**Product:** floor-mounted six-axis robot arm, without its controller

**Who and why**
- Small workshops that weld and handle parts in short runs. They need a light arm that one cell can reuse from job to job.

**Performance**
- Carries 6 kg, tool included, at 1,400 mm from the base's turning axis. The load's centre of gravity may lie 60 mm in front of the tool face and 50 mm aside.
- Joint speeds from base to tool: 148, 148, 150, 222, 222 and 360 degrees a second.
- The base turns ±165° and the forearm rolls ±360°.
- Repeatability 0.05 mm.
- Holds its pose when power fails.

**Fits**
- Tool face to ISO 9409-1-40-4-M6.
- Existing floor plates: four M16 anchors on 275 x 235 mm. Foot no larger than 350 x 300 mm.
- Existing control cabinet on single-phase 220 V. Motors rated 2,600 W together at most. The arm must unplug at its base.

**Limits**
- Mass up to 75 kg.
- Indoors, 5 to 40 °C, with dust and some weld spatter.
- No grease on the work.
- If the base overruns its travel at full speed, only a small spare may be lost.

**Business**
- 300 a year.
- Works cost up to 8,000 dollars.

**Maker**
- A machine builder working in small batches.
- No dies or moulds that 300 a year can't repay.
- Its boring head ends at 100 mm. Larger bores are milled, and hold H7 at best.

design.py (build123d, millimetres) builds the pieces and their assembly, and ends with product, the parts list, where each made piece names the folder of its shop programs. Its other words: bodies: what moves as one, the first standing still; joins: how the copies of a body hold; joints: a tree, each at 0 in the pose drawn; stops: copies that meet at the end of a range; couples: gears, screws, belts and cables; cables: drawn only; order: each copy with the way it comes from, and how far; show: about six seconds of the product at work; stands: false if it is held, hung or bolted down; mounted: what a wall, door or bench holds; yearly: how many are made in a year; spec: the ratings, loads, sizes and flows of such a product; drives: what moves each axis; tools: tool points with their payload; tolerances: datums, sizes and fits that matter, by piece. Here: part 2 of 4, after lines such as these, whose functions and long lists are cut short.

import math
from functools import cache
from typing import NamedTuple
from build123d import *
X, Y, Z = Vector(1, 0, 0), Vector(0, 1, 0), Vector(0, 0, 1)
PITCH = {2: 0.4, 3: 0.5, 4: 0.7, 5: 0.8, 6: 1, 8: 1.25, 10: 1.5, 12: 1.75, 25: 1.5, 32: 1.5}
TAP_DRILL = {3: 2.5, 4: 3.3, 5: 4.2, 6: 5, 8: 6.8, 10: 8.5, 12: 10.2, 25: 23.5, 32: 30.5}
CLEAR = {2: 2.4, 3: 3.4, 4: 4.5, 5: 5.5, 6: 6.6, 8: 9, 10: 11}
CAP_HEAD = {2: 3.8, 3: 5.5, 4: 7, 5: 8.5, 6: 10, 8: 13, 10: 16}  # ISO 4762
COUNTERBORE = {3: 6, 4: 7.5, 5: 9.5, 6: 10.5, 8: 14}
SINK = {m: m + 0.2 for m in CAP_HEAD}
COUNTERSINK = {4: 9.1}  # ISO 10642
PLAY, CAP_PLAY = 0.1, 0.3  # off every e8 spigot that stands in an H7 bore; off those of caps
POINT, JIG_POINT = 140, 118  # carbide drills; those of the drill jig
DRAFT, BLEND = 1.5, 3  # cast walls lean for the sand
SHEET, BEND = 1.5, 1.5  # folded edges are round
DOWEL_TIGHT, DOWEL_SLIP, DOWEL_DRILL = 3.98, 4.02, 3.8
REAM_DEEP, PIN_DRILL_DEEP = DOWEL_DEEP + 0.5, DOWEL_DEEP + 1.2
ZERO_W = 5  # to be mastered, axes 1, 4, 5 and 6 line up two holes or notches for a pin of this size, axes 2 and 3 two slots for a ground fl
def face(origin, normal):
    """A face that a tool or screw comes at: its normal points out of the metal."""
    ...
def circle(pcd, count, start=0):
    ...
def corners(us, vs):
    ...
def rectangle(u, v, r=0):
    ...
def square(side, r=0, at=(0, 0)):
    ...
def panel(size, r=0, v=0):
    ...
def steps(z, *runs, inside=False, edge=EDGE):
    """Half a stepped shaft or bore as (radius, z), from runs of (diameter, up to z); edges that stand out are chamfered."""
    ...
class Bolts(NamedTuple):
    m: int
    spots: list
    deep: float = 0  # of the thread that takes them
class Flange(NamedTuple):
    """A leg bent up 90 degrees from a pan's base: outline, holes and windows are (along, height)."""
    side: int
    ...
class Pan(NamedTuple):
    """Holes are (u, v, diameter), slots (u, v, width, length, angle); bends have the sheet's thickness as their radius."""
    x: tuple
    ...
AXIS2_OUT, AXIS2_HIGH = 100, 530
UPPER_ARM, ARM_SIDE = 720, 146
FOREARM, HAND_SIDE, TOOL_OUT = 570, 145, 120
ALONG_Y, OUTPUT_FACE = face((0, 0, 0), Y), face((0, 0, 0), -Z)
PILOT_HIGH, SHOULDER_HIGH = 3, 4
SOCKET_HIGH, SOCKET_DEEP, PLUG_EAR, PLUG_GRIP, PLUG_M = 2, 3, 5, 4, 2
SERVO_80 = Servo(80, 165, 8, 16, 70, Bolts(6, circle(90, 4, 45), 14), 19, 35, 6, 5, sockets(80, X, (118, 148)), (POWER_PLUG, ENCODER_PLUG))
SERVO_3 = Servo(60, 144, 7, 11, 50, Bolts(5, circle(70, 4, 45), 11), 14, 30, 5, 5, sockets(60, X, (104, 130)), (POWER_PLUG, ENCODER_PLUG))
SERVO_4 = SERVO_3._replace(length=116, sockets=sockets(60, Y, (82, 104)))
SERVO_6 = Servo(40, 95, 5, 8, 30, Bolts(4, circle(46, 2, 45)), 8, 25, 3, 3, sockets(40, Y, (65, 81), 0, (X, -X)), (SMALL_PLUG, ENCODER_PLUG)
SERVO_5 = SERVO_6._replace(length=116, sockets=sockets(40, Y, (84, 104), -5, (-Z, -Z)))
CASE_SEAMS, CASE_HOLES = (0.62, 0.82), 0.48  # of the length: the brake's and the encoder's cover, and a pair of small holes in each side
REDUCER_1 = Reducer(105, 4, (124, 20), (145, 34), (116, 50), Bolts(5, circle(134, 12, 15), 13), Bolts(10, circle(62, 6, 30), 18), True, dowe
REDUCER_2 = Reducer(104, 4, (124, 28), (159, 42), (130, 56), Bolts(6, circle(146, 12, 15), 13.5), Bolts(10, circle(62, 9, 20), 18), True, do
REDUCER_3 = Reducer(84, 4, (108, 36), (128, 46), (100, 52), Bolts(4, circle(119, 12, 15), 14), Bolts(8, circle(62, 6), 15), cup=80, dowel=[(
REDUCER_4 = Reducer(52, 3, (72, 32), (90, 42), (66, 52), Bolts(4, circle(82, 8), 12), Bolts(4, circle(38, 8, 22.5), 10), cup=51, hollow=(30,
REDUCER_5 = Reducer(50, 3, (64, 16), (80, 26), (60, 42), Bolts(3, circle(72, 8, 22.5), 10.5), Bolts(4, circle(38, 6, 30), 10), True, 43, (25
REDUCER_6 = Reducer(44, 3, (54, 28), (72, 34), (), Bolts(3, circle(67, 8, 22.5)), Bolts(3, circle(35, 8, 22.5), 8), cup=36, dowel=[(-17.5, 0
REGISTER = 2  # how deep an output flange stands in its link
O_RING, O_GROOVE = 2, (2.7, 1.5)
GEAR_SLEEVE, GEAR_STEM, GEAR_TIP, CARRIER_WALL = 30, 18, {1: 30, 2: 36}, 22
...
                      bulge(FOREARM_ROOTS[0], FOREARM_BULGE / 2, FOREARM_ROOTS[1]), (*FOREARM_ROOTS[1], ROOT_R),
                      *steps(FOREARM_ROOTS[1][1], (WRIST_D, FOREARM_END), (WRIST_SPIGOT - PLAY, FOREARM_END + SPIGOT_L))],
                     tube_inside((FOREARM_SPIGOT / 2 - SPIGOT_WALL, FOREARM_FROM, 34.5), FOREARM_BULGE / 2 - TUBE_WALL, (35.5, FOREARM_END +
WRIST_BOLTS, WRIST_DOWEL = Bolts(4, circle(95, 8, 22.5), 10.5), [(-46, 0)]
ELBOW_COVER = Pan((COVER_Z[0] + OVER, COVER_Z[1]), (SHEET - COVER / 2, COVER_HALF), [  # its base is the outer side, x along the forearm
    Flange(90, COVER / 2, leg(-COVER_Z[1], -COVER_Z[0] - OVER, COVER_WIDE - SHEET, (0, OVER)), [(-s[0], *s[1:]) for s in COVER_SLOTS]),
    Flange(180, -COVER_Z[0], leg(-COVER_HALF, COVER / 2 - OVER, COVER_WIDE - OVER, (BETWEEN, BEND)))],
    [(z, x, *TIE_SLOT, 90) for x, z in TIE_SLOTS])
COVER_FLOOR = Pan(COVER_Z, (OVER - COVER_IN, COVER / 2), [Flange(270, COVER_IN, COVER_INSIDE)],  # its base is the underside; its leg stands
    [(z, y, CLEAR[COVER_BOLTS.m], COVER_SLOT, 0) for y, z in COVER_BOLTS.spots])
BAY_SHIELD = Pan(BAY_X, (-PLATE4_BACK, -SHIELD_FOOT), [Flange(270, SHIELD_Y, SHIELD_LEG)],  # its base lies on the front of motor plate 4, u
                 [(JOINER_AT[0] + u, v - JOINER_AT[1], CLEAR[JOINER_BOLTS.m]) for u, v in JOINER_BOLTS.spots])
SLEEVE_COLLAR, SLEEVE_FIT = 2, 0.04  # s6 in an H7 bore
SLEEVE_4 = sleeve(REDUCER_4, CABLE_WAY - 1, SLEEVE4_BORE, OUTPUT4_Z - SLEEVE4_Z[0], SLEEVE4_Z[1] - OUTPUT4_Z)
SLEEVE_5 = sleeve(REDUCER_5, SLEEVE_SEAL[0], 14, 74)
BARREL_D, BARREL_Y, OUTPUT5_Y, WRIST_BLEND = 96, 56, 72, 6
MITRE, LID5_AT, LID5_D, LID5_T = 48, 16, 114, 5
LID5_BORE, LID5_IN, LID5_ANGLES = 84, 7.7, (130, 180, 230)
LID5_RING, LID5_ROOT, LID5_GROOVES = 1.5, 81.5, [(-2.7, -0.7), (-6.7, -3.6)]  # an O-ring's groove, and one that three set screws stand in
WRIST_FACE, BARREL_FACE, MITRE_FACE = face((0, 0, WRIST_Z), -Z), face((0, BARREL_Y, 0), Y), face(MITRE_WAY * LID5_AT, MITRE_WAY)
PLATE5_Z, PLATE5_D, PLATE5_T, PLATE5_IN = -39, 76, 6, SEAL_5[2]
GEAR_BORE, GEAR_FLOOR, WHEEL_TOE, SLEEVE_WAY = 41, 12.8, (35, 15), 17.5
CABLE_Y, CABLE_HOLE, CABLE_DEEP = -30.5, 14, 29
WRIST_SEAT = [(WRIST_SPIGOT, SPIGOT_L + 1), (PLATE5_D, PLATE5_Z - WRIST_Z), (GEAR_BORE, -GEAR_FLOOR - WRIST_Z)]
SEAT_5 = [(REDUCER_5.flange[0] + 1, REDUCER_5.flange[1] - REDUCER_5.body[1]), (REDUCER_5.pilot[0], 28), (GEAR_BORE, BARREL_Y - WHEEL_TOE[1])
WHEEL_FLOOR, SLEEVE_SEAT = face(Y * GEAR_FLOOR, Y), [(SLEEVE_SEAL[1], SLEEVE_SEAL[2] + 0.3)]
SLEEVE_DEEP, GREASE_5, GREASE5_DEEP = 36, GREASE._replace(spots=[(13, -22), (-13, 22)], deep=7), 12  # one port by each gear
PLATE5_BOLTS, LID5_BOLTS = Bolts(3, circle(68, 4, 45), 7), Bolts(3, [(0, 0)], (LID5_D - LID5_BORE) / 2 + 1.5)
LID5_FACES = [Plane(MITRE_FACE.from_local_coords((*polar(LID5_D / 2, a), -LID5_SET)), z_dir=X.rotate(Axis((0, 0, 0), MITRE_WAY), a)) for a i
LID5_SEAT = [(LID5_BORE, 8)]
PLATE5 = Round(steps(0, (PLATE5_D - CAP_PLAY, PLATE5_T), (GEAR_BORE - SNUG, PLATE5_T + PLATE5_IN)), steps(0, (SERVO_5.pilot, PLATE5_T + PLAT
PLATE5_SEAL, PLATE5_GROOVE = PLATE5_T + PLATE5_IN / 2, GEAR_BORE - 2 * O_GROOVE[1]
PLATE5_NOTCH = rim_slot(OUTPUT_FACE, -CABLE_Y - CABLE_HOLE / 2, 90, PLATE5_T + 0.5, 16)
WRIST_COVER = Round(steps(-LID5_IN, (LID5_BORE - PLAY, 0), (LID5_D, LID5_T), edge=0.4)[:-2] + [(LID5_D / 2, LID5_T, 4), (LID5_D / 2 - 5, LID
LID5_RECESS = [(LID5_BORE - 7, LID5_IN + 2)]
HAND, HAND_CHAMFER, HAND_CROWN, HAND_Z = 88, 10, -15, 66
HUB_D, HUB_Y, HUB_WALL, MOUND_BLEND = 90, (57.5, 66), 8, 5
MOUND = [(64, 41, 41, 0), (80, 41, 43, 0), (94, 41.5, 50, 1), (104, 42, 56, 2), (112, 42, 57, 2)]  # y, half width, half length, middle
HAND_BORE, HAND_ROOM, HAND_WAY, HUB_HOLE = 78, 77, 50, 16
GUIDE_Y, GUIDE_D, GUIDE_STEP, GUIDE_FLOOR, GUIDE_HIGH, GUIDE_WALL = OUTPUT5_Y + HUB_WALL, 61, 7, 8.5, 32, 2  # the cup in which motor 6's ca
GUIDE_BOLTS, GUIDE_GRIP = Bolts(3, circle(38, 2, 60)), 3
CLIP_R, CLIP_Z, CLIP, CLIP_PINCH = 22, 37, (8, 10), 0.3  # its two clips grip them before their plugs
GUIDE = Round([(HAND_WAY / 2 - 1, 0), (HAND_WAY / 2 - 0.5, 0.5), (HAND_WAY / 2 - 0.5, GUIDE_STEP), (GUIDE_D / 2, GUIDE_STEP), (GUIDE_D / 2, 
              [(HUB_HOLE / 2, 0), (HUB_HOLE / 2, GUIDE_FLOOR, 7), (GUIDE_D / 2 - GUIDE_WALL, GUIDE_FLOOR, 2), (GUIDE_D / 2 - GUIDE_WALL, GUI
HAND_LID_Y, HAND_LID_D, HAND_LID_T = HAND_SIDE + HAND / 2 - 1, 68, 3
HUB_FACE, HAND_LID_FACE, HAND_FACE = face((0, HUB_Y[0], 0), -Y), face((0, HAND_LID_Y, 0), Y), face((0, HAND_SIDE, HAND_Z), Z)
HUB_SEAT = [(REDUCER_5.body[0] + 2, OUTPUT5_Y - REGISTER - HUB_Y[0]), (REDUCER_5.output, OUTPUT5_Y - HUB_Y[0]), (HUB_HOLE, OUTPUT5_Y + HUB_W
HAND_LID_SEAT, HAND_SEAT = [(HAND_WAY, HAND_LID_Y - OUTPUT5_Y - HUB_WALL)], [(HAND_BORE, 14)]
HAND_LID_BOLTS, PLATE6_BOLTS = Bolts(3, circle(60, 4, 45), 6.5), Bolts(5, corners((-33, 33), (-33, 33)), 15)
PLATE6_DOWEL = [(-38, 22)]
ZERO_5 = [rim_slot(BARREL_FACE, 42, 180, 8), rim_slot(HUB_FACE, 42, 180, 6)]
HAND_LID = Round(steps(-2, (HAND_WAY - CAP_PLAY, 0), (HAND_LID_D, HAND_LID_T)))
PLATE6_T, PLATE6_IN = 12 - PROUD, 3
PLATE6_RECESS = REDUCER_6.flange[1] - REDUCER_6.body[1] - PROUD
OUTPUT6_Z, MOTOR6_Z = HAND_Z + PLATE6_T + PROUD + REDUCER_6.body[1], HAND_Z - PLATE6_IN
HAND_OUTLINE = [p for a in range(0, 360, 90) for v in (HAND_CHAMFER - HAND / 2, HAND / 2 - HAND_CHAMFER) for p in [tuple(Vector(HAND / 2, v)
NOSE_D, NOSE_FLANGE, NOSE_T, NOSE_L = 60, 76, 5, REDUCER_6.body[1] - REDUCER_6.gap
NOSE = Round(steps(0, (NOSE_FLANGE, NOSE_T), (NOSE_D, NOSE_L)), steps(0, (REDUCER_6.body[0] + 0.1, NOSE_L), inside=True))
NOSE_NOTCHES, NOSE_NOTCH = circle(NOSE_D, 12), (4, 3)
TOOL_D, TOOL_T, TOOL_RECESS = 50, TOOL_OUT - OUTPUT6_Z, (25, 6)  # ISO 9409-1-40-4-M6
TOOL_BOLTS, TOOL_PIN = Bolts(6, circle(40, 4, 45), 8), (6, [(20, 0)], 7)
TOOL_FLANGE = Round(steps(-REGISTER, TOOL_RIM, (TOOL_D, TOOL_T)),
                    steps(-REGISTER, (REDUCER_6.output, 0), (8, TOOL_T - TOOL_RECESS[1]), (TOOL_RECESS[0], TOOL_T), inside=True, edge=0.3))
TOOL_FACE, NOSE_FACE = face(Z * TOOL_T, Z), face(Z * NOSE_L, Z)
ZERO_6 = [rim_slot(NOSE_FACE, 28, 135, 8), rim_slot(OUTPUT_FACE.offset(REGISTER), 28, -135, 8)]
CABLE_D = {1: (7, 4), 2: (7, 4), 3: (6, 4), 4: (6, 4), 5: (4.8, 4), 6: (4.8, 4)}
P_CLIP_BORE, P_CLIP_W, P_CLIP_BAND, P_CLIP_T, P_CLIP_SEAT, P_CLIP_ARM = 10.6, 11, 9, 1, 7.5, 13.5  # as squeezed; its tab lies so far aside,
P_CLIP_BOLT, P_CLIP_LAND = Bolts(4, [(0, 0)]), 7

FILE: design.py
CLIP4_AT, CLIP5_BACK = Vector(-1, 1, PLATE4_Z + PLATE4_T + 1 + P_CLIP_W / 2), 165  # the first stands off the axis, away from the corner of motor 4
ANGLE_X, ANGLE_Y, ANGLE_Z = CLIP4_AT.X + P_CLIP_ARM, CLIP4_AT.Y + P_CLIP_SEAT, PLATE4_Z - BRACKET_T
ANGLE_SPAN, ANGLE_BOLTS = (ANGLE_X - P_CLIP_LAND, ANGLE_X + P_CLIP_LAND), Bolts(3, corners([ANGLE_X], (26, 38)))
ANGLE_LEG = Flange(270, -ANGLE_Y, leg(*ANGLE_SPAN, CLIP4_AT.Z - ANGLE_Z + P_CLIP_LAND, root=BRACKET_BEND), [(ANGLE_X, CLIP4_AT.Z - ANGLE_Z, CLINCH_HOLE[P_CLIP_BOLT.m])])
CLIP_ANGLE = Pan(ANGLE_SPAN, (ANGLE_Y + BRACKET_BEND, 44), [ANGLE_LEG], [(*at, CLEAR[ANGLE_BOLTS.m]) for at in ANGLE_BOLTS.spots], BRACKET_T)  # its base lies on the back of the plate
STAY_X, STAY_BOLTS, STAY_TIP = (21, 33), Bolts(3, corners([27], (4, 11))), CLIP5_BACK + P_CLIP_LAND
STAY_LEG = [(STAY_X[0], BRACKET_BEND), (STAY_X[0], CLIP5_BACK - 25, 8), (P_CLIP_ARM - P_CLIP_LAND, CLIP5_BACK - P_CLIP_LAND, 5), (P_CLIP_ARM - P_CLIP_LAND, STAY_TIP, 3),
            (STAY_X[0], STAY_TIP, 6), (STAY_X[1], CLIP5_BACK - 20, 8), (STAY_X[1], BRACKET_BEND)]
CLIP_STAY = Pan(STAY_X, (BRACKET_T - P_CLIP_SEAT, 16), [Flange(270, P_CLIP_SEAT + BRACKET_T, STAY_LEG, [(P_CLIP_ARM, CLIP5_BACK, CLINCH_HOLE[P_CLIP_BOLT.m])])],  # its base stands on motor plate 5
                [(*at, CLEAR[STAY_BOLTS.m]) for at in STAY_BOLTS.spots], BRACKET_T)
LINER_R, LINER_T, LINER_Z, LINER_WRAP = 38.1, 0.5, (160, 461), 358


# ---- Features
def path(points, closed=True):
    """Lines and arcs (start, [middle,] end) through corners (u, v) or (u, v, radius)."""
    spots, runs = [Vector(p[0], p[1]) for p in points], []
    for k, (point, at) in enumerate(zip(points, spots)):
        if len(point) < 3 or not point[2]:
            runs.append([at])
            continue
        a, b = (spots[k - 1] - at).normalized(), (spots[(k + 1) % len(spots)] - at).normalized()
        half = math.acos(a.dot(b)) / 2
        back = point[2] / math.tan(half)
        runs.append([at + a * back, at + (a + b).normalized() * (point[2] / math.sin(half) - point[2]), at + b * back])
    pieces = []
    for k, run in enumerate(runs):
        pieces += [tuple(run)] * (len(run) == 3)
        after = runs[(k + 1) % len(runs)][0]
        if (closed or k < len(runs) - 1) and (after - run[-1]).length > 1e-6:
            pieces.append((run[-1], after))
    return pieces


def sketch(points):
    return Face(Wire([Edge.make_line(*p) if len(p) == 2 else Edge.make_three_point_arc(*p) for p in path(points)]))


def spun(outside, inside=(), on=Plane.XY):
    """Half a section about the normal of a plane, and that axis: what revolve takes."""
    back = list(inside)[::-1] or [(0, outside[-1][1]), (0, outside[0][1])]
    return Plane(on.origin, x_dir=on.x_dir, z_dir=-on.y_dir) * sketch([*outside, *back]), Axis(on.origin, on.z_dir)


def prism(points, on, amount, **how):
    extrude(on * sketch(points), amount, dir=on.z_dir, **how)


def cut(profile, on, spots=((0, 0),)):
    """Takes a round profile of (radius, depth) out at each spot of a face, or of a list of faces."""
    half, axis = spun([(r, -deep) for r, deep in profile])
    tool = Solid.revolve(half, 360, axis)
    with Locations(*(on if isinstance(on, list) else [on])), Locations(*spots):
        add(tool, mode=Mode.SUBTRACT)


def point(d, angle=POINT):
    return d / 2 / math.tan(math.radians(angle / 2))


def drilled(on, spots, d, deep, angle=POINT):
    cut([(d / 2, -1), (d / 2, deep), (0.01, deep + point(d, angle))], on, spots)


def spot_faced(on, d, high, spots=((0, 0),)):
    cut([(d / 2, -high), (d / 2, 0)], on, spots)


def drill_depth(bolts):
    return bolts.deep + 2 * PITCH[bolts.m]


def tapped(on, bolts, drill=None):
    r, core, deep = bolts.m / 2, TAP_DRILL[bolts.m], drill or drill_depth(bolts)
    cut([(r, -1), (r, bolts.deep), (core / 2, bolts.deep), (core / 2, deep), (0.01, deep + point(core))], on, bolts.spots)


def through(on, spots, d, deep):
    cut([(d / 2, -1), (d / 2, deep + 1)], on, spots)


def counterbored(on, bolts, deep, sink=None):
    r, big, sink = CLEAR[bolts.m] / 2, COUNTERBORE[bolts.m] / 2, SINK[bolts.m] if sink is None else sink
    cut([(big, -1), (big, sink), (r, sink), (r, deep + 1)], on, bolts.spots)


def countersunk(on, bolts, deep):
    r, big = CLEAR[bolts.m] / 2, COUNTERSINK[bolts.m] / 2
    cut([(big + 0.5, -0.5), (r, big - r), (r, deep + 1)], on, bolts.spots)


def bored(on, runs):
    profile = steps(0, *runs, inside=True)[:-2] + [(runs[-1][0] / 2, runs[-1][1])]
    cut([(profile[0][0], -0.5), *profile], on)


def doweled(on, spots, d=DOWEL_TIGHT):
    """A reamed hole for a pin, drilled a little deeper."""
    core = DOWEL_DRILL / 2
    cut([(d / 2, -0.5), (d / 2, REAM_DEEP), (core, REAM_DEEP), (core, PIN_DRILL_DEEP), (0.01, PIN_DRILL_DEEP + point(DOWEL_DRILL))], on, spots)


def keyway(shaft, key, z):
    prism(rectangle((0, shaft / 2 + KEYWAY_PROUD * key), (-key / 2, key / 2)), Plane.XY.offset(z[0]), z[1] - z[0], mode=Mode.SUBTRACT)


def flipped(bolts):
    """The same holes seen from the other side."""
    return bolts._replace(spots=mirrored(bolts.spots))


def mirrored(spots):
    return [(u, -v) for u, v in spots]


def slotted(slot):
    a, b = Vector(slot.start), Vector(slot.end)
    outline = hole_face((*tuple((a + b) / 2)[:2], slot.wide, (b - a).length + slot.wide, math.degrees(math.atan2((b - a).Y, (b - a).X))))
    extrude(slot.on.offset(1) * outline, slot.deep + 1, dir=-slot.on.z_dir, mode=Mode.SUBTRACT)


def grooved(span, d, root):
    revolve(*spun(*[[(size / 2, z) for z in span] for size in (d, root)]), mode=Mode.SUBTRACT)


def o_groove(z):
    return z - O_GROOVE[0] / 2, z + O_GROOVE[0] / 2


def floor(on, runs, k=0):
    return on.offset(-runs[k][1])


def section(z, y0, y1, half, full):
    """Two halves across z, which lean in from the parting at x = 0 by the draft."""
    middle, wide, edges = (y0 + y1) / 2, (y1 - y0) / 2, []
    for way in (1, -1):
        lean = half * math.tan(math.radians(DRAFT)) * min(1, 4 * (full - 2))
        turns = [math.pi * k / 12 for k in range(13)]
        reach = [(abs(math.sin(t)) ** full + abs(math.cos(t)) ** full) ** (-1 / full) for t in turns]
        points = [Vector(way * half * s * math.sin(t), middle + (wide - lean * s * math.sin(t)) * s * math.cos(t), z) for t, s in zip(turns, reach)]
        edges.append(Edge.make_spline(points, [Vector(way * half, -lean, 0), Vector(-way * half, -lean, 0)], parameters=list(range(13))))
    return Face(Wire(edges))


def hole_face(hole):
    if len(hole) == 3:
        return Face(Wire.make_circle(hole[2] / 2)).moved(Pos(*hole[:2]))
    u, v, w, long, angle = hole
    return sketch(rectangle((-long / 2, long / 2), (-w / 2, w / 2), w / 2)).moved(Pos(u, v) * Rot(0, 0, angle))


def plate(outline, holes=(), windows=(), thick=SHEET):
    prism(outline, Plane.XY, thick)
    for opening in [*map(hole_face, holes), *map(sketch, windows)]:
        extrude(opening, thick, dir=Z, mode=Mode.SUBTRACT)


def fold(pan, windows=()):
    """The base of a pan, and each leg with its bend and its holes."""
    t = pan.thick
    plate(rectangle(pan.x, pan.y), pan.holes, windows, t)
    for flange in pan.flanges:
        out = X.rotate(Axis.Z, flange.side)
        wall = Plane(out * (flange.at - t), x_dir=Z.cross(out), z_dir=out)
        start, end = flange.outline[0][0], flange.outline[-1][0]
        root = out * (flange.at - 2 * t) + wall.x_dir * start
        strip = Face(Wire.make_polygon([root, root + wall.x_dir * (end - start), root + wall.x_dir * (end - start) + Z * t, root + Z * t]))
        revolve(strip, Axis(root + Z * 2 * t, -wall.x_dir), 90)
        prism(flange.outline, wall, t)
        for opening in [*map(hole_face, flange.holes), *map(sketch, flange.windows)]:
            extrude(wall * opening, t, dir=out, mode=Mode.SUBTRACT)


# ---- Base
def upright(side):
    """One upright of the pedestal: an L section, cut out toward the back, with round edges."""
    top = BLOCK_Z + 6
    outline = [(UPRIGHT_FRONT, PAD_HIGH + 4), (HEEL[0], PAD_HIGH + 4), (*HEEL, 8), (WAIST_X, WAIST_Z[0], WAIST_R), (WAIST_X, WAIST_Z[1], WAIST_R), (*HAUNCH, 8), (HAUNCH[0], top), (UPRIGHT_FRONT, top)]
    back, web, tip = UPRIGHT_FRONT + RETURN_T, UPRIGHT_OUT - WEB, UPRIGHT_OUT - RETURN_W
    plan = [(UPRIGHT_FRONT, UPRIGHT_OUT, UPRIGHT_R), (UPRIGHT_FRONT, tip, UPRIGHT_R), (back, tip, UPRIGHT_R), (back, web, UPRIGHT_R + 1), (HEEL[0] + 1, web), (HEEL[0] + 1, UPRIGHT_OUT)]
    with BuildPart() as part:
        prism([(p[0], side * p[1], *p[2:]) for p in plan], Plane.XY, top + 1)
        prism([(p[0] - (p[0] == UPRIGHT_FRONT), *p[1:]) for p in outline], Plane.XZ, BLOCK, both=True, mode=Mode.INTERSECT)
    return part.part


@cache
def pedestal_casting(stock=0):
    uprights = [upright(side) for side in (1, -1)]
    with BuildPart() as part:
        prism(rectangle(FOOT_X, (-FOOT_W / 2, FOOT_W / 2), FOOT_R), face((0, 0, FOOT_TOP), -Z), FOOT_TOP - PAD_HIGH, taper=FOOT_DRAFT)
        for x, y in corners((FOOT_X[0] + PAD / 2 + 1, FOOT_X[1] - PAD / 2 - 1), (PAD / 2 + 1 - FOOT_W / 2, FOOT_W / 2 - PAD / 2 - 1)):
            prism(square(PAD, FOOT_R - 1, (x, y)), SOLE, PAD_HIGH + stock, taper=2 * DRAFT)
        prism(square(WINDOW, WINDOW_R, (WINDOW_X, 0)), Plane.XY.offset(PAD_HIGH), FOOT_TOP - PAD_HIGH, taper=DRAFT, mode=Mode.SUBTRACT)
        prism(square(BLOCK, BLOCK_R), Plane.XY.offset(BLOCK_Z), DECK - BLOCK_Z + stock, taper=DRAFT)
        add(uprights)
        roots = [w for f in part.faces().filter_by(Plane.XY) for w in f.inner_wires() if abs(w.center().Y) > WINDOW / 2 and PAD_HIGH < f.center().Z < DECK]
        fillet([e for w in roots for e in w.edges()], ROOT_R)
        for out in (X, Y, -X, -Y):
            side = Plane(out * BLOCK / 2 + Z * SLOT_Z, x_dir=Z.cross(out), z_dir=-out)
            extrude(side * hole_face((0, 0, SLOT_H, SLOT_L, 0)), BLOCK / 2 - SLOT_FLOOR, dir=-out, taper=DRAFT, mode=Mode.SUBTRACT)
            fillet(part.faces().sort_by_distance(out * SLOT_FLOOR + Z * SLOT_Z)[0].edges(), BLEND)
    return part.part


def make_pedestal():
    casting = pedestal_casting()
    with BuildPart() as part:
        add(casting)
        bored(DECK_FACE, [(DECK_BORE, DECK - BLOCK_Z + 1)])
        for bolts in (RING_BOLTS, EYES, TAB_BOLTS):
            tapped(DECK_FACE, bolts)
        through(Plane.XY.offset(FOOT_TOP), ANCHORS, ANCHOR_D, FOOT_TOP)
        counterbored(SOLE, BOX_BOLTS, FOOT_TOP - PAD_HIGH)
        counterbored(SOLE, GRIP_BOLT, FOOT_TOP - PAD_HIGH, GRIP_SINK)
    return part.part


def make_axis_1_ring():
    with BuildPart() as part:
        revolve(*spun(*RING))
        through(Plane.XY.offset(RING_T), RING_SPOTS, CLEAR[RING_BOLTS.m], RING_T)
        prism(rectangle((-RING_D, NOTCH_BACK), (-NOTCH_HALF, NOTCH_HALF), NOTCH_R), Plane.XY, RING_T, mode=Mode.SUBTRACT)
        through(Plane.XY.offset(RING_SEAT), REDUCER_1.output_bolts.spots, CLEAR[REDUCER_1.output_bolts.m], RING_SEAT + RING_SPIGOT)
        doweled(Plane.XY.offset(RING_SEAT), REDUCER_1.dowel)
        through(Plane.XY.offset(RING_T), ZERO_1, ZERO_W, RING_T)
    return part.part


def make_stop_block():
    top = Plane.XY.offset(STOP_T)
    with BuildPart() as part:
        prism(STOP, Plane.XY, STOP_HIGH)
        prism(rectangle((STOP_STEP, 0), (-STOP_HALF, STOP_HALF)), top, STOP_HIGH, mode=Mode.SUBTRACT)
        counterbored(top, STOP_BOLTS, STOP_T)
        through(top, [STOP_AT], STOP_PIN_D, STOP_T)
    return part.part


def make_stop_pin():
    with BuildPart() as part:
        revolve(*spun(*STOP_PIN))
    return part.part


def make_connection_box():
    with BuildPart() as part:
        fold(BOX)
    return part.part


BACK_WINDOWS = [panel(POWER_HAN.window, 3, HAN_Y), panel(HATCH_CUT, 3, HATCH_Y)]
HATCH_OUTLINE = panel(HATCH, 5)


def make_box_back():
    with BuildPart() as part:
        fold(BACK, BACK_WINDOWS)
    return part.part


def make_battery_hatch():
    with BuildPart() as part:
        plate(HATCH_OUTLINE, HATCH_HOLES)
    return part.part


def make_battery_board():
    with BuildPart() as part:
        Box(*BOARD, BOARD_T, align=(Align.CENTER, Align.CENTER, Align.MIN))
        through(Plane.XY.offset(BOARD_T), BOARD_BOLTS.spots, 3.2, BOARD_T)
        through(Plane.XY.offset(BOARD_T), CELL_PEGS, CELL_PEG, BOARD_T)
    return part.part


def make_lower_bracket():
    with BuildPart() as part:
        fold(LOWER_BRACKET)
        through(TAB_FACE, TAB_SPOTS, CLEAR[TAB_BOLTS.m], BRACKET_T)
    return part.part


def make_upper_bracket():
    with BuildPart() as part:
        fold(UPPER_BRACKET)
    return part.part


def make_lower_holder_arm():
    with BuildPart() as part:
        fold(LOWER_SHELF)
    return part.part


def make_upper_holder_arm():
    with BuildPart() as part:
        fold(UPPER_SHELF)
    return part.part

# ---- Turntable
def cheek_outline(y, toe):
    """The cheek seen along axis 2: round about the axis, and running down in tangents to toe and heel."""
    centre, r = Vector(-AXIS2_OUT, CHEEK_Z), CHEEK_D / 2
    feet = Vector(toe, CHEEK_SOLE), Vector(CHEEK_HEEL, CHEEK_SOLE)
    touch = [centre + (f - centre).normalized().rotate(Axis.Z, way * math.degrees(math.acos(r / (f - centre).length))) * r for f, way in zip(feet, (-1, 1))]
    edges = [Edge.make_line(*feet), Edge.make_line(feet[1], touch[1]), Edge.make_three_point_arc(touch[1], centre + Y * r, touch[0]), Edge.make_line(touch[0], feet[0])]
    outline = Face(Wire(edges))
    return Plane.XZ.offset(-y) * outline.fillet_2d(12, [outline.vertices().sort_by_distance(feet[0])[0]])


@cache
def cheek():
    with BuildPart() as part:
        loft([cheek_outline(0, CHEEK_TOE[0]), cheek_outline(CHEEK_BACK, CHEEK_TOE[1])], ruled=True)
        front = Plane((-AXIS2_OUT, CHEEK_FRONT, 0), z_dir=Y.rotate(Axis.Z, CHEEK_SLOPE))
        split(bisect_by=front)
        fillet(part.faces().filter_by(front)[0].edges(), CHEEK_R)
    return part.part


@cache
def turntable_casting(stock=0):
    plate, lean = cheek(), math.tan(math.radians(DRAFT))
    with BuildPart() as part:
        revolve(*spun([(DISC_D / 2, 0), (DISC_D / 2 - lean * DISC_H, DISC_H, TABLE_R), (BOSS_D / 2 + 1, DISC_H, 3), (BOSS_D / 2, BOSS_H, TABLE_R), (BOSS_D / 4, BOSS_H)]))
        prism(square(MOTOR_PAD + 1.5, 4), Plane.XY.offset(BOSS_H - 1), PAD1_H - BOSS_H + 1 + stock, taper=DRAFT)
        fillet(part.edges(Select.NEW), BLEND)
        prism(rectangle(DOG_X, (-DOG_W / 2, DOG_W / 2), DOG_ROOT), UNDERSIDE.offset(-1), DOG_HIGH + 1, taper=DRAFT)
        fillet(part.edges(Select.NEW), DOG_ROOT)
        prism(rectangle((PORT_X - PORT_W / 2, PORT_X + PORT_W / 2), (-PORT_OUT, 4 - MOTOR_PAD / 2), 1.5), Plane.XY.offset(BOSS_H - 1), PORT_TOP - BOSS_H + 1, taper=DRAFT)
        add(plate)
        revolve(*spun([(BOSS2_D / 2 + 1, PAD2_Y - CHEEK_BACK + 25), (BOSS2_D / 2, PAD2_Y - BOSS2_Y, 3), (BOSS2_D / 4, PAD2_Y - BOSS2_Y)], on=PAD2))
        fillet(part.edges(Select.NEW), BLEND)
        prism(square(MOTOR_PAD + 1, 4), PAD2.offset(PAD2_Y - BOSS2_Y - 1), BOSS2_Y - PAD2_Y + 1 + stock, taper=DRAFT)
        for x, foot in RIBS:
            toe = [(RIB_Y, foot + 6)] if foot > DISC_H else [(RIB_Y, DISC_H - 2, RIB_SWEEP), (RIB_Y - RIB_SWEEP - 1, DISC_H - 2), (RIB_Y - RIB_SWEEP - 1, foot)]
            prism([*toe, (RIB_Y + 22, foot), (RIB_Y + 22, CHEEK_Z - MOTOR_PAD / 2), (RIB_Y, CHEEK_Z - MOTOR_PAD / 2)], Plane.YZ.offset(x), RIB_T)
    return part.part


def make_turntable():
    casting = turntable_casting()
    with BuildPart() as part:
        add(casting)
        for on, seat, reducer in ((UNDERSIDE, SEAT_1, REDUCER_1), (CHEEK_FACE, SEAT_2, REDUCER_2)):
            bored(on, seat)
            tapped(floor(on, seat), reducer.case_bolts)
        for on in (PAD1, PAD2):
            spot_faced(on, *MOTOR_SPOT)
            bored(on, MOTOR_SEAT)
            tapped(on, SERVO_80.bolts)
        spot_faced(GREASE_PORTS, PLUG_SPOT, 8)
        for on, deep in zip(GREASE_PORTS, GREASE_DRILLS):
            tapped(on, GREASE._replace(deep=min(GREASE.deep, deep - 2)), deep)
        through(UNDERSIDE, mirrored(KEY_HOLE_AT), KEY_HOLE, KEY_HOLE_DEEP)
        through(UNDERSIDE, mirrored(ZERO_1), ZERO_W, DISC_H)
        drilled(RIM_HOLES, [(0, 0)], *RIM_HOLE, JIG_POINT)
        slotted(ZERO_2)
        prism(rectangle((-SPACER_W, SPACER_W), (-DOG_HIGH - 1, BOSS_H)), SPACER_FACE, 10, mode=Mode.SUBTRACT)
        tapped(SPACER_FACE, SPACER_BOLTS)
    return part.part


def make_bracket_spacer():
    with BuildPart() as part:
        prism(rectangle((-SPACER_W / 2, SPACER_W / 2), SPACER_Z), Plane.XY, SPACER_L)
        counterbored(Plane.XY.offset(SPACER_L), SPACER_BOLTS, SPACER_L, sink=SPACER_L - SPACER_WALL)
        tapped(Plane.XY.offset(SPACER_L), WEB_BOLTS)
    return part.part


# ---- Upper arm
@cache
def shoulder_casting():
    with BuildPart() as part:
        revolve(*spun([(SHOULDER_R, SKIRT_Y), (SHOULDER_R, ARM_SIDE + SHOULDER_R, SHOULDER_R - 0.5), (0.2, ARM_SIDE + SHOULDER_R)], on=ALONG_Y))
        revolve(*spun([(SOCKET_ROOT / 2, -SOCKET_Z), (ARM_FLANGE / 2, 0)], on=SOCKET_FACE))
        fillet(part.edges(Select.NEW), SOCKET_BLEND)
    return part.part


@cache
def shoulder_room():
    web, under_cap = CARRIER2_Y + SHOULDER_WALL + WASHER_SUNK + 1, CAP_Y - 14
    with BuildPart() as part:
        revolve(*spun([(40, -SOCKET_Z + 20), (52, -52, 10), (54, -25, 4), (SOCKET_CORE / 2, -18, 4), (SOCKET_CORE / 2, 1)], on=SOCKET_FACE))
        revolve(*spun([(RELIEF_D / 2 + 6, 0), (RELIEF_D / 2 + 6, RELIEF_Y + 7, 8), (SKIRT_D / 2 + 4, RELIEF_Y + 8, 4), (SKIRT_D / 2 - 2, web - 1, 4), (30, web - 1)], on=ALONG_Y), mode=Mode.SUBTRACT)
        revolve(*spun([(30, under_cap + 1), (CAP_D / 2 + 4, under_cap + 1, 5), (CAP_D / 2 + 14, CAP_Y + 10)], on=ALONG_Y), mode=Mode.SUBTRACT)
        revolve(*spun([(SHOULDER_R - 8, web, 8), (SHOULDER_R - 8, ARM_SIDE + 14, 30), (CAP_D / 2 + 2, under_cap, 6), (CAP_BORE / 2 - 3, under_cap)], on=ALONG_Y))
    return part.part


def make_shoulder_housing():
    casting, room = shoulder_casting(), shoulder_room()
    with BuildPart() as part:
        add(casting)
        add(room, mode=Mode.SUBTRACT)
        revolve(*spun(*[[(d / 2, SKIRT_Y - 1), (d / 2, RELIEF_Y)] for d in (RELIEF_D, SKIRT_D)], on=ALONG_Y), mode=Mode.SUBTRACT)
        spot_faced(CAP_FACE, CAP_D + 2, SHOULDER_R)
        for on, seat in ((SKIRT_FACE, CARRIER_SEAT), (CAP_FACE, CAP_SEAT), (SOCKET_FACE, ARM_SEAT)):
            bored(on, seat)
        through(floor(SKIRT_FACE, CARRIER_SEAT, 1), REDUCER_2.output_bolts.spots, CLEAR[REDUCER_2.output_bolts.m], SHOULDER_WALL)
        through(floor(SKIRT_FACE, CARRIER_SEAT, 1), [(0, 0)], PORT_HOLE, SHOULDER_WALL)
        doweled(floor(SKIRT_FACE, CARRIER_SEAT, 1), REDUCER_2.dowel)
        slotted(ZERO_ARM)
        tapped(CAP_FACE, CAP_BOLTS)
        tapped(SOCKET_FACE, ARM_BOLTS)
        doweled(SOCKET_FACE, ARM_DOWEL)
    return part.part


WASHER_HOLES = [(0, 0, WASHER_BORE), *[(*at, CLEAR[REDUCER_2.output_bolts.m]) for at in REDUCER_2.output_bolts.spots]]


def make_pressure_ring():
    with BuildPart() as part:
        Cylinder(WASHER_D / 2, WASHER_T, align=(Align.CENTER, Align.CENTER, Align.MIN))
        for hole in WASHER_HOLES:
            extrude(hole_face(hole), WASHER_T, dir=Z, mode=Mode.SUBTRACT)
    return part.part


def make_shoulder_cap():
    with BuildPart() as part:
        revolve(*spun(*CAP))
        through(Plane.XY.offset(CAP_T), CAP_BOLTS.spots, CLEAR[CAP_BOLTS.m], CAP_T - 1)
    return part.part


ARM_FACES = [face((0, 0, 0), -Z), face((0, 0, ARM_TUBE_L), Z)]


def make_upper_arm_tube():
    with BuildPart() as part:
        revolve(*spun(*ARM_TUBE))
        for end in ARM_FACES:
            through(end, ARM_BOLTS.spots, CLEAR[ARM_BOLTS.m], ARM_FLANGE_T)
            drilled(end, ARM_DOWEL, DOWEL_SLIP, PIN_DRILL_DEEP)
    return part.part


@cache
def head_casting():
    with BuildPart() as part:
        loft([section(*row) for row in NECK])
        revolve(*spun([(HEAD_D / 2, HEAD_Y[0]), (HEAD_D / 2, HEAD_Y[1] - 2, HEAD_ROUND), (PLATE3_BORE / 2 - 5, HEAD_Y[1] + 1)], on=ALONG_Y))
        prism(panel((OUTLET_SPAN + OUTLET_PAD, OUTLET_PAD), OUTLET_PAD / 2 - 1), OUTLET_FACE.offset(-16), 18, taper=DRAFT)
    return part.part


@cache
def head_rooms():
    with BuildPart() as neck:
        loft([section(*row) for row in NECK_ROOM])
    with BuildPart() as drive:
        revolve(*spun([(HEAD_ROOM_D / 2, HEAD_Y[0] - 1), (HEAD_ROOM_D / 2, HEAD_ROOM_Y, 8), (10, HEAD_ROOM_Y)], on=ALONG_Y))
    return neck.part, drive.part


def make_head():
    casting, rooms = head_casting(), head_rooms()
    with BuildPart() as part:
        add(casting)
        add(list(rooms), mode=Mode.SUBTRACT)
        spot_faced(HEAD_FACE, HEAD_D + 2, 30)
        spot_faced(PLATE3_FACE, PLATE3_D + 1, 18)
        spot_faced(OUTLETS, GLAND_SPOT, 10)
        for on, seat in ((HEAD_FACE, SEAT_3), (PLATE3_FACE, PLATE3_SEAT), (NECK_FACE, ARM_SEAT)):
            bored(on, seat)
        through(OUTLETS, [(0, 0)], MOTOR_GLAND.m, GLAND_DEEP)
        tapped(floor(HEAD_FACE, SEAT_3), REDUCER_3.case_bolts)
        tapped(PLATE3_FACE, PLATE3_BOLTS)
        tapped(NECK_FACE, ARM_BOLTS)
        doweled(NECK_FACE, ARM_DOWEL)
        spot_faced(GREASE_3, PLUG_SPOT, 2)
        tapped(GREASE_3, GREASE, GREASE3_DEEP)
        slotted(ZERO_3)
    return part.part


def make_motor_plate_3():
    top = Plane.XY.offset(PLATE3_T)
    with BuildPart() as part:
        revolve(*spun(*PLATE3))
        grooved(o_groove(PLATE3_SEAL), PLATE3_BORE, PLATE3_GROOVE)
        through(top, PLATE3_BOLTS.spots, CLEAR[PLATE3_BOLTS.m], PLATE3_T - 1)
        tapped(top, SERVO_3.bolts)
    return part.part


def make_reducer_ring():
    with BuildPart() as part:
        revolve(*spun(*CLAMP_RING))
        counterbored(Plane.XY.offset(CLAMP_T), REDUCER_3.case_bolts, CLAMP_T)
    return part.part


def make_input_coupling():
    with BuildPart() as part:
        revolve(*spun(*COUPLING))
        keyway(SERVO_3.shaft, SERVO_3.key, (0, COUPLING_L))
    return part.part


# ---- Elbow and forearm
@cache
def elbow_casting(stock=0):
    with BuildPart() as part:
        revolve(*spun([(SIDE_D / 2, 0), (SIDE_D / 2, SIDE_FACE.origin.Y)], on=ALONG_Y))
        prism(rectangle((-SIDE_D, SIDE_D), (-SIDE_SEAT.origin.Y, SIDE_D)), ELBOW_BACK, SIDE_D, mode=Mode.SUBTRACT)
        revolve(*spun([(ELBOW_D / 2, ELBOW_Z[0]), (ELBOW_D / 2, ELBOW_STEP, 4), (ELBOW_NOSE / 2 + 1, ELBOW_STEP + 4, 3), (ELBOW_NOSE / 2, ELBOW_Z[1])]))
        prism(rectangle(ZERO_LUG_Y, (SIDE_D / 2 - 5, ZERO_LUG_Z), 1), Plane.YZ, ZERO_LUG_W / 2, both=True, taper=2 * DRAFT)
        for on in COVER_FACES:
            high = [on.y_dir.Z * z for z in (ELBOW_Z[0], COVER_PAD[1])]
            prism(rectangle((-COVER_PAD[0] / 2, COVER_PAD[0] / 2), high), on.offset(-8), 8 + stock, taper=DRAFT)
    return part.part


def make_elbow_housing():
    casting = elbow_casting()
    with BuildPart() as part:
        add(casting)
        for on, seat in ((ELBOW_BACK, SEAT_4), (ELBOW_FRONT, SHAFT_SEAT), (SIDE_FACE, [(REDUCER_3.output, REGISTER)])):
            bored(on, seat)
        spot_faced(SIDE_SEAT, SIDE_SPOT, ELBOW_D + 2, REDUCER_3.output_bolts.spots)
        through(SIDE_SEAT, REDUCER_3.output_bolts.spots, CLEAR[REDUCER_3.output_bolts.m], SIDE_WALL)
        doweled(SIDE_FACE.offset(-REGISTER), REDUCER_3.dowel)
        tapped(floor(ELBOW_BACK, SEAT_4), REDUCER_4.case_bolts)
        tapped(ELBOW_BACK, flipped(POSTS))
        tapped(COVER_FACES[0], COVER_BOLTS)
        tapped(COVER_FACES[1], flipped(COVER_BOLTS))
        tapped(ELBOW_FRONT, BEARING_BOLTS)
        drilled(SIDE_HOLES, [(0, 0)], *SIDE_HOLE, JIG_POINT)
        slotted(ZERO_ELBOW)
    return part.part


def make_bearing_cap():
    with BuildPart() as part:
        revolve(*spun(*BEARING_CAP))
        counterbored(CAP4_FACE, BEARING_BOLTS, ELBOW_END - ELBOW_Z[1])
        slotted(ZERO_4[0])
    return part.part


def make_bearing_clamp():
    top = Plane.XY.offset(BEARING_Z)
    with BuildPart() as part:
        revolve(*spun(*BEARING_CLAMP))
        through(top, REDUCER_4.output_bolts.spots, CLEAR[REDUCER_4.output_bolts.m], BEARING_Z - OUTPUT4_Z)
        through(top, REDUCER_4.dowel, DOWEL_SLIP, BEARING_Z - OUTPUT4_Z)
    return part.part


def make_elbow_cover():
    with BuildPart() as part:
        fold(ELBOW_COVER)
    return part.part


def make_cover_floor():
    with BuildPart() as part:
        fold(COVER_FLOOR)
    return part.part


PLATE4_HOLES = [(*MOTOR4_AT, SERVO_4.pilot + 0.3), *[(u, v, CLEAR[POSTS.m], CLEAR[POSTS.m] + TENSION, MOTOR4_WAY) for u, v in POSTS.spots],
                *[(JOINER_AT[0] + u, JOINER_AT[1] + v, CLEAR[JOINER_BOLTS.m]) for u, v in JOINER_BOLTS.spots]]


def make_motor_plate_4():
    with BuildPart() as part:
        plate(PLATE4, PLATE4_HOLES, thick=PLATE4_T)
        for bolts in (MOTOR4_BOLTS, ANGLE_BOLTS):
            through(Plane.XY.offset(PLATE4_T), bolts.spots, bolts.m, PLATE4_T)
    return part.part


def make_bay_shield():
    with BuildPart() as part:
        fold(BAY_SHIELD)
    return part.part


def make_clip_angle():
    with BuildPart() as part:
        fold(CLIP_ANGLE)
    return part.part


def make_clip_stay():
    with BuildPart() as part:
        fold(CLIP_STAY)
    return part.part


def make_coil_liner():
    with BuildPart() as part:
        revolve(*spun(*[[(r, z) for z in LINER_Z] for r in (LINER_R, LINER_R - LINER_T)]), LINER_WRAP)
    return part.part


def make_belt_guard():
    with BuildPart() as part:
        plate(GUARD, GUARD_HOLES)
    return part.part


def make_motor_post():
    with BuildPart() as part:
        revolve(*spun(*POST))
    return part.part


def make_hollow_shaft():
    with BuildPart() as part:
        revolve(*spun(*HOLLOW_SHAFT))
        through(Plane.XY.offset(SHAFT_FLOOR), REDUCER_4.output_bolts.spots, CLEAR[REDUCER_4.output_bolts.m], SHAFT_FLOOR - BEARING_Z)
        through(Plane.XY.offset(SHAFT_FLOOR), REDUCER_4.dowel, DOWEL_TIGHT, SHAFT_FLOOR - BEARING_Z)
        through(SHAFT_TOP, COLLAR_BOLTS.spots, COLLAR_BOLTS.m, COLLAR_Z[0] - SHAFT_NECK)
        doweled(SHAFT_TOP, COLLAR_DOWEL)
        slotted(ZERO_4[1])
    return part.part


COLLAR_BACK, COLLAR_WEB = face(Z * COLLAR_Z[0], -Z), COLLAR_FLOOR - COLLAR_Z[0] + COLLAR_IN


def make_forearm_flange():
    with BuildPart() as part:
        revolve(*spun(*COLLAR))
        counterbored(Plane.XY.offset(COLLAR_Z[1]), COLLAR_BOLTS, COLLAR_Z[1] - COLLAR_Z[0])
        countersunk(RADIAL_FACES, Bolts(RADIAL_M, [(0, 0)]), (COLLAR_D - FOREARM_SPIGOT) / 2)
        through(Plane.XY.offset(COLLAR_FLOOR), ROOT_BOLTS.spots, CLEAR[ROOT_BOLTS.m], COLLAR_WEB)
        through(Plane.XY.offset(COLLAR_FLOOR), ROOT_DOWEL, DOWEL_SLIP, COLLAR_WEB)
        drilled(COLLAR_BACK, mirrored(COLLAR_DOWEL), DOWEL_SLIP, PIN_DRILL_DEEP)
    return part.part


FOREARM_FACE, ROOT_FACE = face(Z * FOREARM_END, Z), face(Z * FOREARM_FROM, -Z)
SPIGOT_FACES = [on.offset((FOREARM_SPIGOT - COLLAR_D) / 2) for on in RADIAL_FACES]


def make_forearm_tube():
    with BuildPart() as part:
        revolve(*spun(*FOREARM_TUBE))
        through(SPIGOT_FACES, [(0, 0)], RADIAL_M, SPIGOT_WALL)
        tapped(ROOT_FACE, flipped(ROOT_BOLTS))
        drilled(ROOT_FACE, mirrored(ROOT_DOWEL), DOWEL_TIGHT, PIN_DRILL_DEEP)
        through(FOREARM_FACE, WRIST_BOLTS.spots, CLEAR[WRIST_BOLTS.m], WRIST_FLANGE_T)
        drilled(FOREARM_FACE, WRIST_DOWEL, DOWEL_SLIP, PIN_DRILL_DEEP)
    return part.part


def make_cable_sleeve_4():
    with BuildPart() as part:
        revolve(*spun(*SLEEVE_4))
    return part.part


def make_cable_sleeve_5():
    with BuildPart() as part:
        revolve(*spun(*SLEEVE_5))
    return part.part

# ---- Wrist and hand
@cache
def wrist_casting():
    with BuildPart() as part:
        revolve(*spun([(WRIST_D / 2, WRIST_Z), (WRIST_D / 2, WRIST_D / 2, WRIST_D / 2 - 0.5), (0.2, WRIST_D / 2)]))
        revolve(*spun([(BARREL_D / 2, 0), (BARREL_D / 2, BARREL_Y + 20)], on=ALONG_Y))
        fillet(part.edges(Select.NEW), WRIST_BLEND)
        split(bisect_by=BARREL_FACE, keep=Keep.BOTTOM)
        revolve(*spun([(BARREL_D / 2 - 6, -28), (LID5_D / 2, -4, 6), (LID5_D / 2, 1)], on=MITRE_FACE))
        fillet([e for e in part.edges(Select.NEW) if MITRE_FACE.to_local_coords(e @ 0.5).Z < 0], WRIST_BLEND)
        split(bisect_by=MITRE_FACE, keep=Keep.BOTTOM)
    return part.part


def make_wrist_housing():
    casting = wrist_casting()
    with BuildPart() as part:
        add(casting)
        for on, seat in ((WRIST_FACE, WRIST_SEAT), (BARREL_FACE, SEAT_5), (MITRE_FACE, LID5_SEAT)):
            bored(on, seat)
        spot_faced(WHEEL_FLOOR, WHEEL_TOE[0], WHEEL_TOE[1] - GEAR_FLOOR + 1)
        bored(WHEEL_FLOOR, SLEEVE_SEAT)
        drilled(WHEEL_FLOOR, [(0, 0)], SLEEVE_WAY, SLEEVE_DEEP)
        drilled(floor(WRIST_FACE, WRIST_SEAT, 1), [(0, -CABLE_Y)], CABLE_HOLE, CABLE_DEEP)
        tapped(WRIST_FACE, WRIST_BOLTS)
        doweled(WRIST_FACE, WRIST_DOWEL)
        tapped(floor(WRIST_FACE, WRIST_SEAT, 1), PLATE5_BOLTS)
        tapped(floor(BARREL_FACE, SEAT_5), REDUCER_5.case_bolts)
        tapped(floor(MITRE_FACE, LID5_SEAT), GREASE_5, GREASE5_DEEP)
        tapped(LID5_FACES, LID5_BOLTS)
        slotted(ZERO_5[0])
    return part.part


def make_wrist_cover():
    with BuildPart() as part:
        revolve(*spun(*WRIST_COVER))
        bored(face(-Z * LID5_IN, -Z), LID5_RECESS)
        for span in LID5_GROOVES:
            grooved(span, LID5_BORE, LID5_ROOT)
    return part.part


def make_motor_plate_5():
    with BuildPart() as part:
        revolve(*spun(*PLATE5))
        grooved(o_groove(PLATE5_SEAL), GEAR_BORE, PLATE5_GROOVE)
        through(Plane.XY.offset(PLATE5_T), PLATE5_BOLTS.spots, CLEAR[PLATE5_BOLTS.m], PLATE5_T)
        for bolts in (SERVO_5.bolts, flipped(STAY_BOLTS)):
            through(Plane.XY.offset(PLATE5_T), bolts.spots, bolts.m, PLATE5_T)
        slotted(PLATE5_NOTCH)
    return part.part


def make_cable_guide():
    heads, (wide, high) = REDUCER_5.output_bolts, CLIP
    with BuildPart() as part:
        revolve(*spun(*GUIDE))
        spot_faced(Plane.XY.offset(-1), CAP_HEAD[heads.m] + 1, heads.m + 1.5, heads.spots)
        counterbored(Plane.XY.offset(GUIDE_FLOOR), GUIDE_BOLTS, GUIDE_FLOOR, GUIDE_FLOOR - GUIDE_GRIP)
        for side, d in zip((-1, 1), CABLE_D[6]):
            post, tip, low = GUIDE_D / 2 - GUIDE_WALL, CLIP_R - high / 2, CLIP_Z - 4
            clip = [(post + 1.5, GUIDE_HIGH - 4), (post + 1.5, low + high - 1, 2), (tip, low + high - 1, 2), (tip, low, 2), (post - 1, low), (post - 1, GUIDE_HIGH - 4)]
            prism([(side * p[0], *p[1:]) for p in clip], Plane.YZ, wide / 2, both=True)
            through(Plane.YZ.offset(wide / 2), [(side * CLIP_R, CLIP_Z)], d - CLIP_PINCH, wide)
            prism(rectangle((side * CLIP_R - 0.35 * d, side * CLIP_R + 0.35 * d), (CLIP_Z, CLIP_Z + high)), Plane.YZ, wide, both=True, mode=Mode.SUBTRACT)
    return part.part


@cache
def hand_casting():
    half, lean = HAND / 2, math.tan(math.radians(DRAFT))
    with BuildPart() as part:
        prism([(-half, HAND_Z), (-half, HAND_CROWN - half, half), (half, HAND_CROWN - half, half), (half, HAND_Z)], Plane.XZ.offset(-HAND_SIDE), half, both=True)
        chamfer([e for side in part.faces().filter_by(Plane.XZ) for e in side.edges() if e.center().Z < HAND_Z - 1], HAND_CHAMFER)
        ridge = [(x, HAND_SIDE + way * (half - 0.1 - lean * abs(x))) for way in (1, -1) for x in (way * HAND, 0, -way * HAND)]
        prism(ridge, Plane.XY, HAND, both=True, mode=Mode.INTERSECT)
        loft([Plane((0, y, z), x_dir=Z, z_dir=Y) * Face(Wire.make_ellipse(long + 0.01, wide)) for y, wide, long, z in MOUND])
        fillet(part.edges(Select.NEW), MOUND_BLEND)
        revolve(*spun([(HUB_D / 2, HUB_Y[0]), (HUB_D / 2, HUB_Y[1] - 1, 2), (HUB_D / 2 - 6, HUB_Y[1] + 3)], on=ALONG_Y))
    return part.part


@cache
def hand_room():
    with BuildPart() as part:
        revolve(*spun([(2, HAND_CROWN - HAND_ROOM / 2 + 1 - HAND_Z), (HAND_ROOM / 2, HAND_CROWN - HAND_ROOM / 2 + 1 - HAND_Z, 36), (HAND_ROOM / 2, -12, 4), (HAND_BORE / 2 - 2.5, -7, 4), (HAND_BORE / 2 - 2.5, 1)], on=HAND_FACE))
        coil, start = GUIDE_D / 2 + 1.5, GUIDE_Y + GUIDE_STEP - 1.5
        revolve(*spun([(HUB_HOLE, start), (coil, start, 2), (coil, HAND_SIDE - 12)], on=ALONG_Y))
    return part.part


def make_hand_housing():
    casting, room = hand_casting(), hand_room()
    with BuildPart() as part:
        add(casting)
        add(room, mode=Mode.SUBTRACT)
        spot_faced(HAND_LID_FACE, HAND_LID_D + 2, 3)
        for on, seat in ((HUB_FACE, HUB_SEAT), (HAND_LID_FACE, HAND_LID_SEAT), (HAND_FACE, HAND_SEAT)):
            bored(on, seat)
        through(floor(HUB_FACE, HUB_SEAT, 1), REDUCER_5.output_bolts.spots, CLEAR[REDUCER_5.output_bolts.m], HUB_WALL)
        doweled(floor(HUB_FACE, HUB_SEAT, 1), REDUCER_5.dowel)
        through(floor(HUB_FACE, HUB_SEAT, 1), mirrored(GUIDE_BOLTS.spots), GUIDE_BOLTS.m, HUB_WALL)
        tapped(HAND_LID_FACE, HAND_LID_BOLTS)
        tapped(HAND_FACE, PLATE6_BOLTS)
        doweled(HAND_FACE, PLATE6_DOWEL)
        slotted(ZERO_5[1])
    return part.part


def make_hand_cover():
    with BuildPart() as part:
        revolve(*spun(*HAND_LID))
        through(Plane.XY.offset(HAND_LID_T), HAND_LID_BOLTS.spots, CLEAR[HAND_LID_BOLTS.m], HAND_LID_T - 1)
    return part.part


PLATE6_FACE = face((0, 0, PLATE6_T), Z)
PLATE6_SEAT = [(REDUCER_6.flange[0], PLATE6_RECESS), (SERVO_6.pilot, PLATE6_T + PLATE6_IN + 1)]


def make_motor_plate_6():
    with BuildPart() as part:
        prism(HAND_OUTLINE, Plane.XY, PLATE6_T)
        revolve(*spun(steps(-PLATE6_IN, (HAND_BORE - PLAY, 1))))
        bored(PLATE6_FACE, PLATE6_SEAT)
        through(PLATE6_FACE, PLATE6_BOLTS.spots, CLEAR[PLATE6_BOLTS.m], PLATE6_T - 1)
        doweled(OUTPUT_FACE, mirrored(PLATE6_DOWEL), DOWEL_SLIP)
        for bolts in (SERVO_6.bolts, REDUCER_6.case_bolts):
            through(floor(PLATE6_FACE, PLATE6_SEAT), bolts.spots, bolts.m, PLATE6_T)
    return part.part


def make_wrist_nose():
    with BuildPart() as part:
        revolve(*spun(*NOSE))
        counterbored(Plane.XY.offset(NOSE_T), REDUCER_6.case_bolts, NOSE_T)
        spot_faced(Plane.XY.offset(NOSE_L - NOSE_NOTCH[1]), NOSE_NOTCH[0], NOSE_NOTCH[1] + 1, NOSE_NOTCHES)
        slotted(ZERO_6[0])
    return part.part


def make_tool_flange():
    d, spots, deep = TOOL_PIN
    with BuildPart() as part:
        revolve(*spun(*TOOL_FLANGE))
        counterbored(TOOL_FACE, REDUCER_6.output_bolts, TOOL_T)
        doweled(OUTPUT_FACE, REDUCER_6.dowel)
        slotted(ZERO_6[1])
        tapped(TOOL_FACE, TOOL_BOLTS)
        cut([(d / 2, -1), (d / 2, deep), (d / 2 - 0.1, deep), (d / 2 - 0.1, deep + 1), (0.01, deep + 1 + point(d - 0.2))], TOOL_FACE, spots)
    return part.part


# ---- Bought units
def rotor_steps(servo, gap=0.0):
    """Journals, encoder disc, brake disc and magnets, from the back; with a gap, the room that they turn in."""
    journal, long, side = servo.shaft + 3 + gap / 8, servo.length, servo.side
    drums = [(0.4, -0.88, -0.86), (0.6, -0.70, -0.67), (0.5, -0.55, -0.12)]
    runs = [run for d, a, b in drums for run in ((journal, a * long - gap / 8), (d * side + gap, b * long + gap / 8))]
    return drums[0][1] * long - gap / 8, runs[1:] + [(journal, SHOULDER_HIGH)]


def plug_screws(plug):
    u, v = (plug.long - PLUG_EAR) / 2, (plug.wide - PLUG_EAR) / 2
    return Bolts(PLUG_M, [(u, v), (-u, -v)], 4.5)


def plug_nose(plug, play=0):
    """One corner is cut off, so that a plug goes in one way only."""
    u, v = plug.long / 2 - PLUG_EAR + 0.5 - play, plug.wide / 2 - 1.5 - play
    return [(u, v - 2), (u - 2, v), (-u, v), (-u, -v), (u, -v)]


def make_stator(servo):
    half, notch, long = servo.side / 2, servo.notch, servo.length
    quarter = [(half, half - notch, 1), (half - notch, half - notch, notch / 3), (half - notch, half, 1)]
    outline = [(*tuple(Vector(u, v).rotate(Axis.Z, a))[:2], r) for a in range(0, 360, 90) for u, v, r in quarter]
    start, runs = rotor_steps(servo, 0.8)
    tie, sunk, ties = servo.side / 12, servo.side / 7, circle(math.sqrt(8) * (half - 0.95 * notch), 4, 45)  # a tie screw lies in each corner, with its head in a pocket of the encoder's cover
    with BuildPart() as part:
        prism(outline, Plane.XY, -long)
        for seam in CASE_SEAMS:
            for a in range(0, 360, 90):
                prism(rectangle((half - 0.5, half + 1), (-half, half)), Plane.XY.offset(-seam * long).rotated((0, 0, a)), 0.8, mode=Mode.SUBTRACT)
        with Locations(face(Z * (sunk - long), Z)), Locations(*ties):
            Cylinder(tie / 2, (1 - CASE_HOLES) * long - sunk, align=(Align.CENTER, Align.CENTER, Align.MIN))
        cut([(0.8 * tie, -1), (0.8 * tie, sunk)], face(-Z * long, -Z), ties)
        with Locations(face(Z * (sunk - long), -Z)), Locations(*ties):
            Cylinder(0.45 * tie, tie / 2, align=(Align.CENTER, Align.CENTER, Align.MIN))
        sides = [Plane(out * half - Z * CASE_HOLES * long, x_dir=Z, z_dir=out) for out in (X, Y, -X, -Y)]
        drilled(sides, corners([0], (half - notch - 4, 4 + notch - half)), 3, 2)
        prism(square(servo.side, servo.side / 16), Plane.XY, -servo.flange)
        revolve(*spun(steps(-1, (servo.pilot - 0.02, PILOT_HIGH))))
        revolve(*spun(steps(start, *runs, edge=0)), mode=Mode.SUBTRACT)
        through(Plane.XY, servo.bolts.spots, CLEAR[servo.bolts.m], servo.flange - 1)
        for on, plug in zip(servo.sockets, servo.plugs):
            prism(panel(plug, 1), on, -SOCKET_HIGH - 1)
            prism(plug_nose(plug), on, -SOCKET_DEEP, mode=Mode.SUBTRACT)
            bores(on, plug_screws(plug))
    return part.part


def end_thread(servo):
    return Bolts(servo.end_screw, [(0, 0)], 3 * servo.end_screw + 1)


def bores(on, bolts):
    """Tapped holes of a bought part, drawn plain."""
    cut([(bolts.m / 2, -1), (bolts.m / 2, bolts.deep)], on, bolts.spots)


def keyed(shaft, key, z):
    """A shaft's key, drawn as part of it."""
    prism(rectangle((shaft / 2 - key / 2, shaft / 2 + KEY_PROUD * key), (0.01 - key / 2, key / 2 - 0.01)), Plane.XY.offset(z[0]), z[1] - z[0])


def make_rotor(servo):
    start, runs = rotor_steps(servo)
    with BuildPart() as part:
        revolve(*spun(steps(start, *runs, (servo.shaft - 0.01, servo.shaft_length), edge=0)))
        keyed(servo.shaft, servo.key, (SHOULDER_HIGH + 5, servo.shaft_length - 2))
        bores(Plane.XY.offset(servo.shaft_length), end_thread(servo))
    return part.part


@cache
def make_plug(plug):
    screws, ears = plug_screws(plug), Plane.XY.offset(PLUG_GRIP)
    with BuildPart() as part:
        prism(panel(plug, 1), Plane.XY, plug.high)
        chamfer(part.faces().sort_by(Axis.Z)[-1].edges(), 0.8)
        prism(plug_nose(plug, PLAY), Plane.XY, 0.5 - SOCKET_DEEP)
        for spot in screws.spots:
            prism(square(2 * PLUG_EAR, 1, [v + math.copysign(PLUG_EAR / 2, v) for v in spot]), ears, plug.high, mode=Mode.SUBTRACT)
        through(ears, screws.spots, CLEAR[screws.m], PLUG_GRIP)
    return part.part


def hub(reducer):
    return reducer.output_bolts.deep + 2


def make_case(number):
    """The pin ring of a cycloidal reducer or the circular spline of a strain wave one, with the main bearing's outer race."""
    r = REDUCERS[number]
    long = (r.pilot or r.flange)[1]
    if r.cup:
        rear = [(r.hollow[0] + 0.06, long)] if r.hollow else []
        room = [(r.output + 0.06, r.gap + 1.95), (r.output + r.race + 0.06, r.gap + 6.05), (r.output + 0.06, hub(r) + 0.5), (r.cup + 0.4, WAVE_Z[number][1] + 0.1 if rear else long), *rear]
    else:
        room = [(r.output + 0.06, 11.95), (r.output + r.race + 0.06, long - 11.95), (r.output - r.race + 0.06, long)]
    with BuildPart() as part:
        revolve(*spun(steps(r.gap, *[(d - 0.02, z) for d, z in (r.body, r.flange, r.pilot)[:2 + bool(r.pilot)]]), steps(r.gap, *room, inside=True, edge=0)))
        front, thick = OUTPUT_FACE.offset(-r.body[1]), r.flange[1] - r.body[1]
        if r.sunk:
            cut([(CAP_HEAD[r.case_bolts.m] / 2 + 0.2, -0.1), (CAP_HEAD[r.case_bolts.m] / 2 + 0.2, SINK[r.case_bolts.m])], front, r.case_bolts.spots)
        through(front, r.case_bolts.spots, CLEAR[r.case_bolts.m], thick)
        if r.o_ring:
            middle = (r.o_ring + O_RING) / 2
            revolve(*spun(*[[(middle + way * O_GROOVE[0] / 2, r.flange[1] - O_GROOVE[1]), (middle + way * O_GROOVE[0] / 2, r.flange[1] + 1)] for way in (1, -1)]), mode=Mode.SUBTRACT)
    return part.part


def make_output(number):
    """The carrier with its discs, or the flexspline's cup on its output flange."""
    r = REDUCERS[number]
    with BuildPart() as part:
        if r.cup:
            end = WAVE_Z[number][1]
            centre = [(r.hollow[1] + 5.2, SLEEVE_COLLAR), (r.hollow[1], hub(r))] if r.hollow else [(0, hub(r))]
            revolve(*spun(steps(0, (r.output - 0.02, r.gap + 2), (r.output + r.race - 0.02, r.gap + 6), (r.output - 0.02, hub(r)), (r.cup, end), edge=0), steps(0, *centre, (r.cup - 2, end), inside=True, edge=0)))
        else:
            long = r.pilot[1]
            revolve(*spun(steps(0, (r.output - 0.02, 12), (r.output + r.race, long - 12), (r.output - r.race, long - 1), edge=0),
                          steps(0, (GREASE.m, GREASE.deep), (TAP_DRILL[GREASE.m], CARRIER_WALL), (GEAR_STEM + 1, long - 1), inside=True, edge=0)))
        bores(OUTPUT_FACE, flipped(r.output_bolts))
        bores(OUTPUT_FACE, flipped(Bolts(DOWEL_SLIP, r.dowel, REAM_DEEP)))
    return part.part


def make_input_gear(number):
    top = (PAD1_H - CARRIER1_Z if number == 1 else CARRIER2_Y - PAD2_Y) - SHOULDER_HIGH
    bottom = top - SERVO_80.shaft_length + SHOULDER_HIGH - 1
    with BuildPart() as part:
        revolve(*spun(steps(GEAR_TIP[number], (GEAR_STEM, bottom - 5), (GEAR_SLEEVE, top)), steps(GEAR_TIP[number], (CLEAR[SERVO_80.end_screw], bottom), (SERVO_80.shaft, top), inside=True, edge=0)))
        keyway(SERVO_80.shaft, SERVO_80.key, (bottom, top))
    return part.part


SET_FLAT = 0.5
WAVE6_FLOOR = OUTPUT6_Z - MOTOR6_Z - SERVO_6.shaft_length
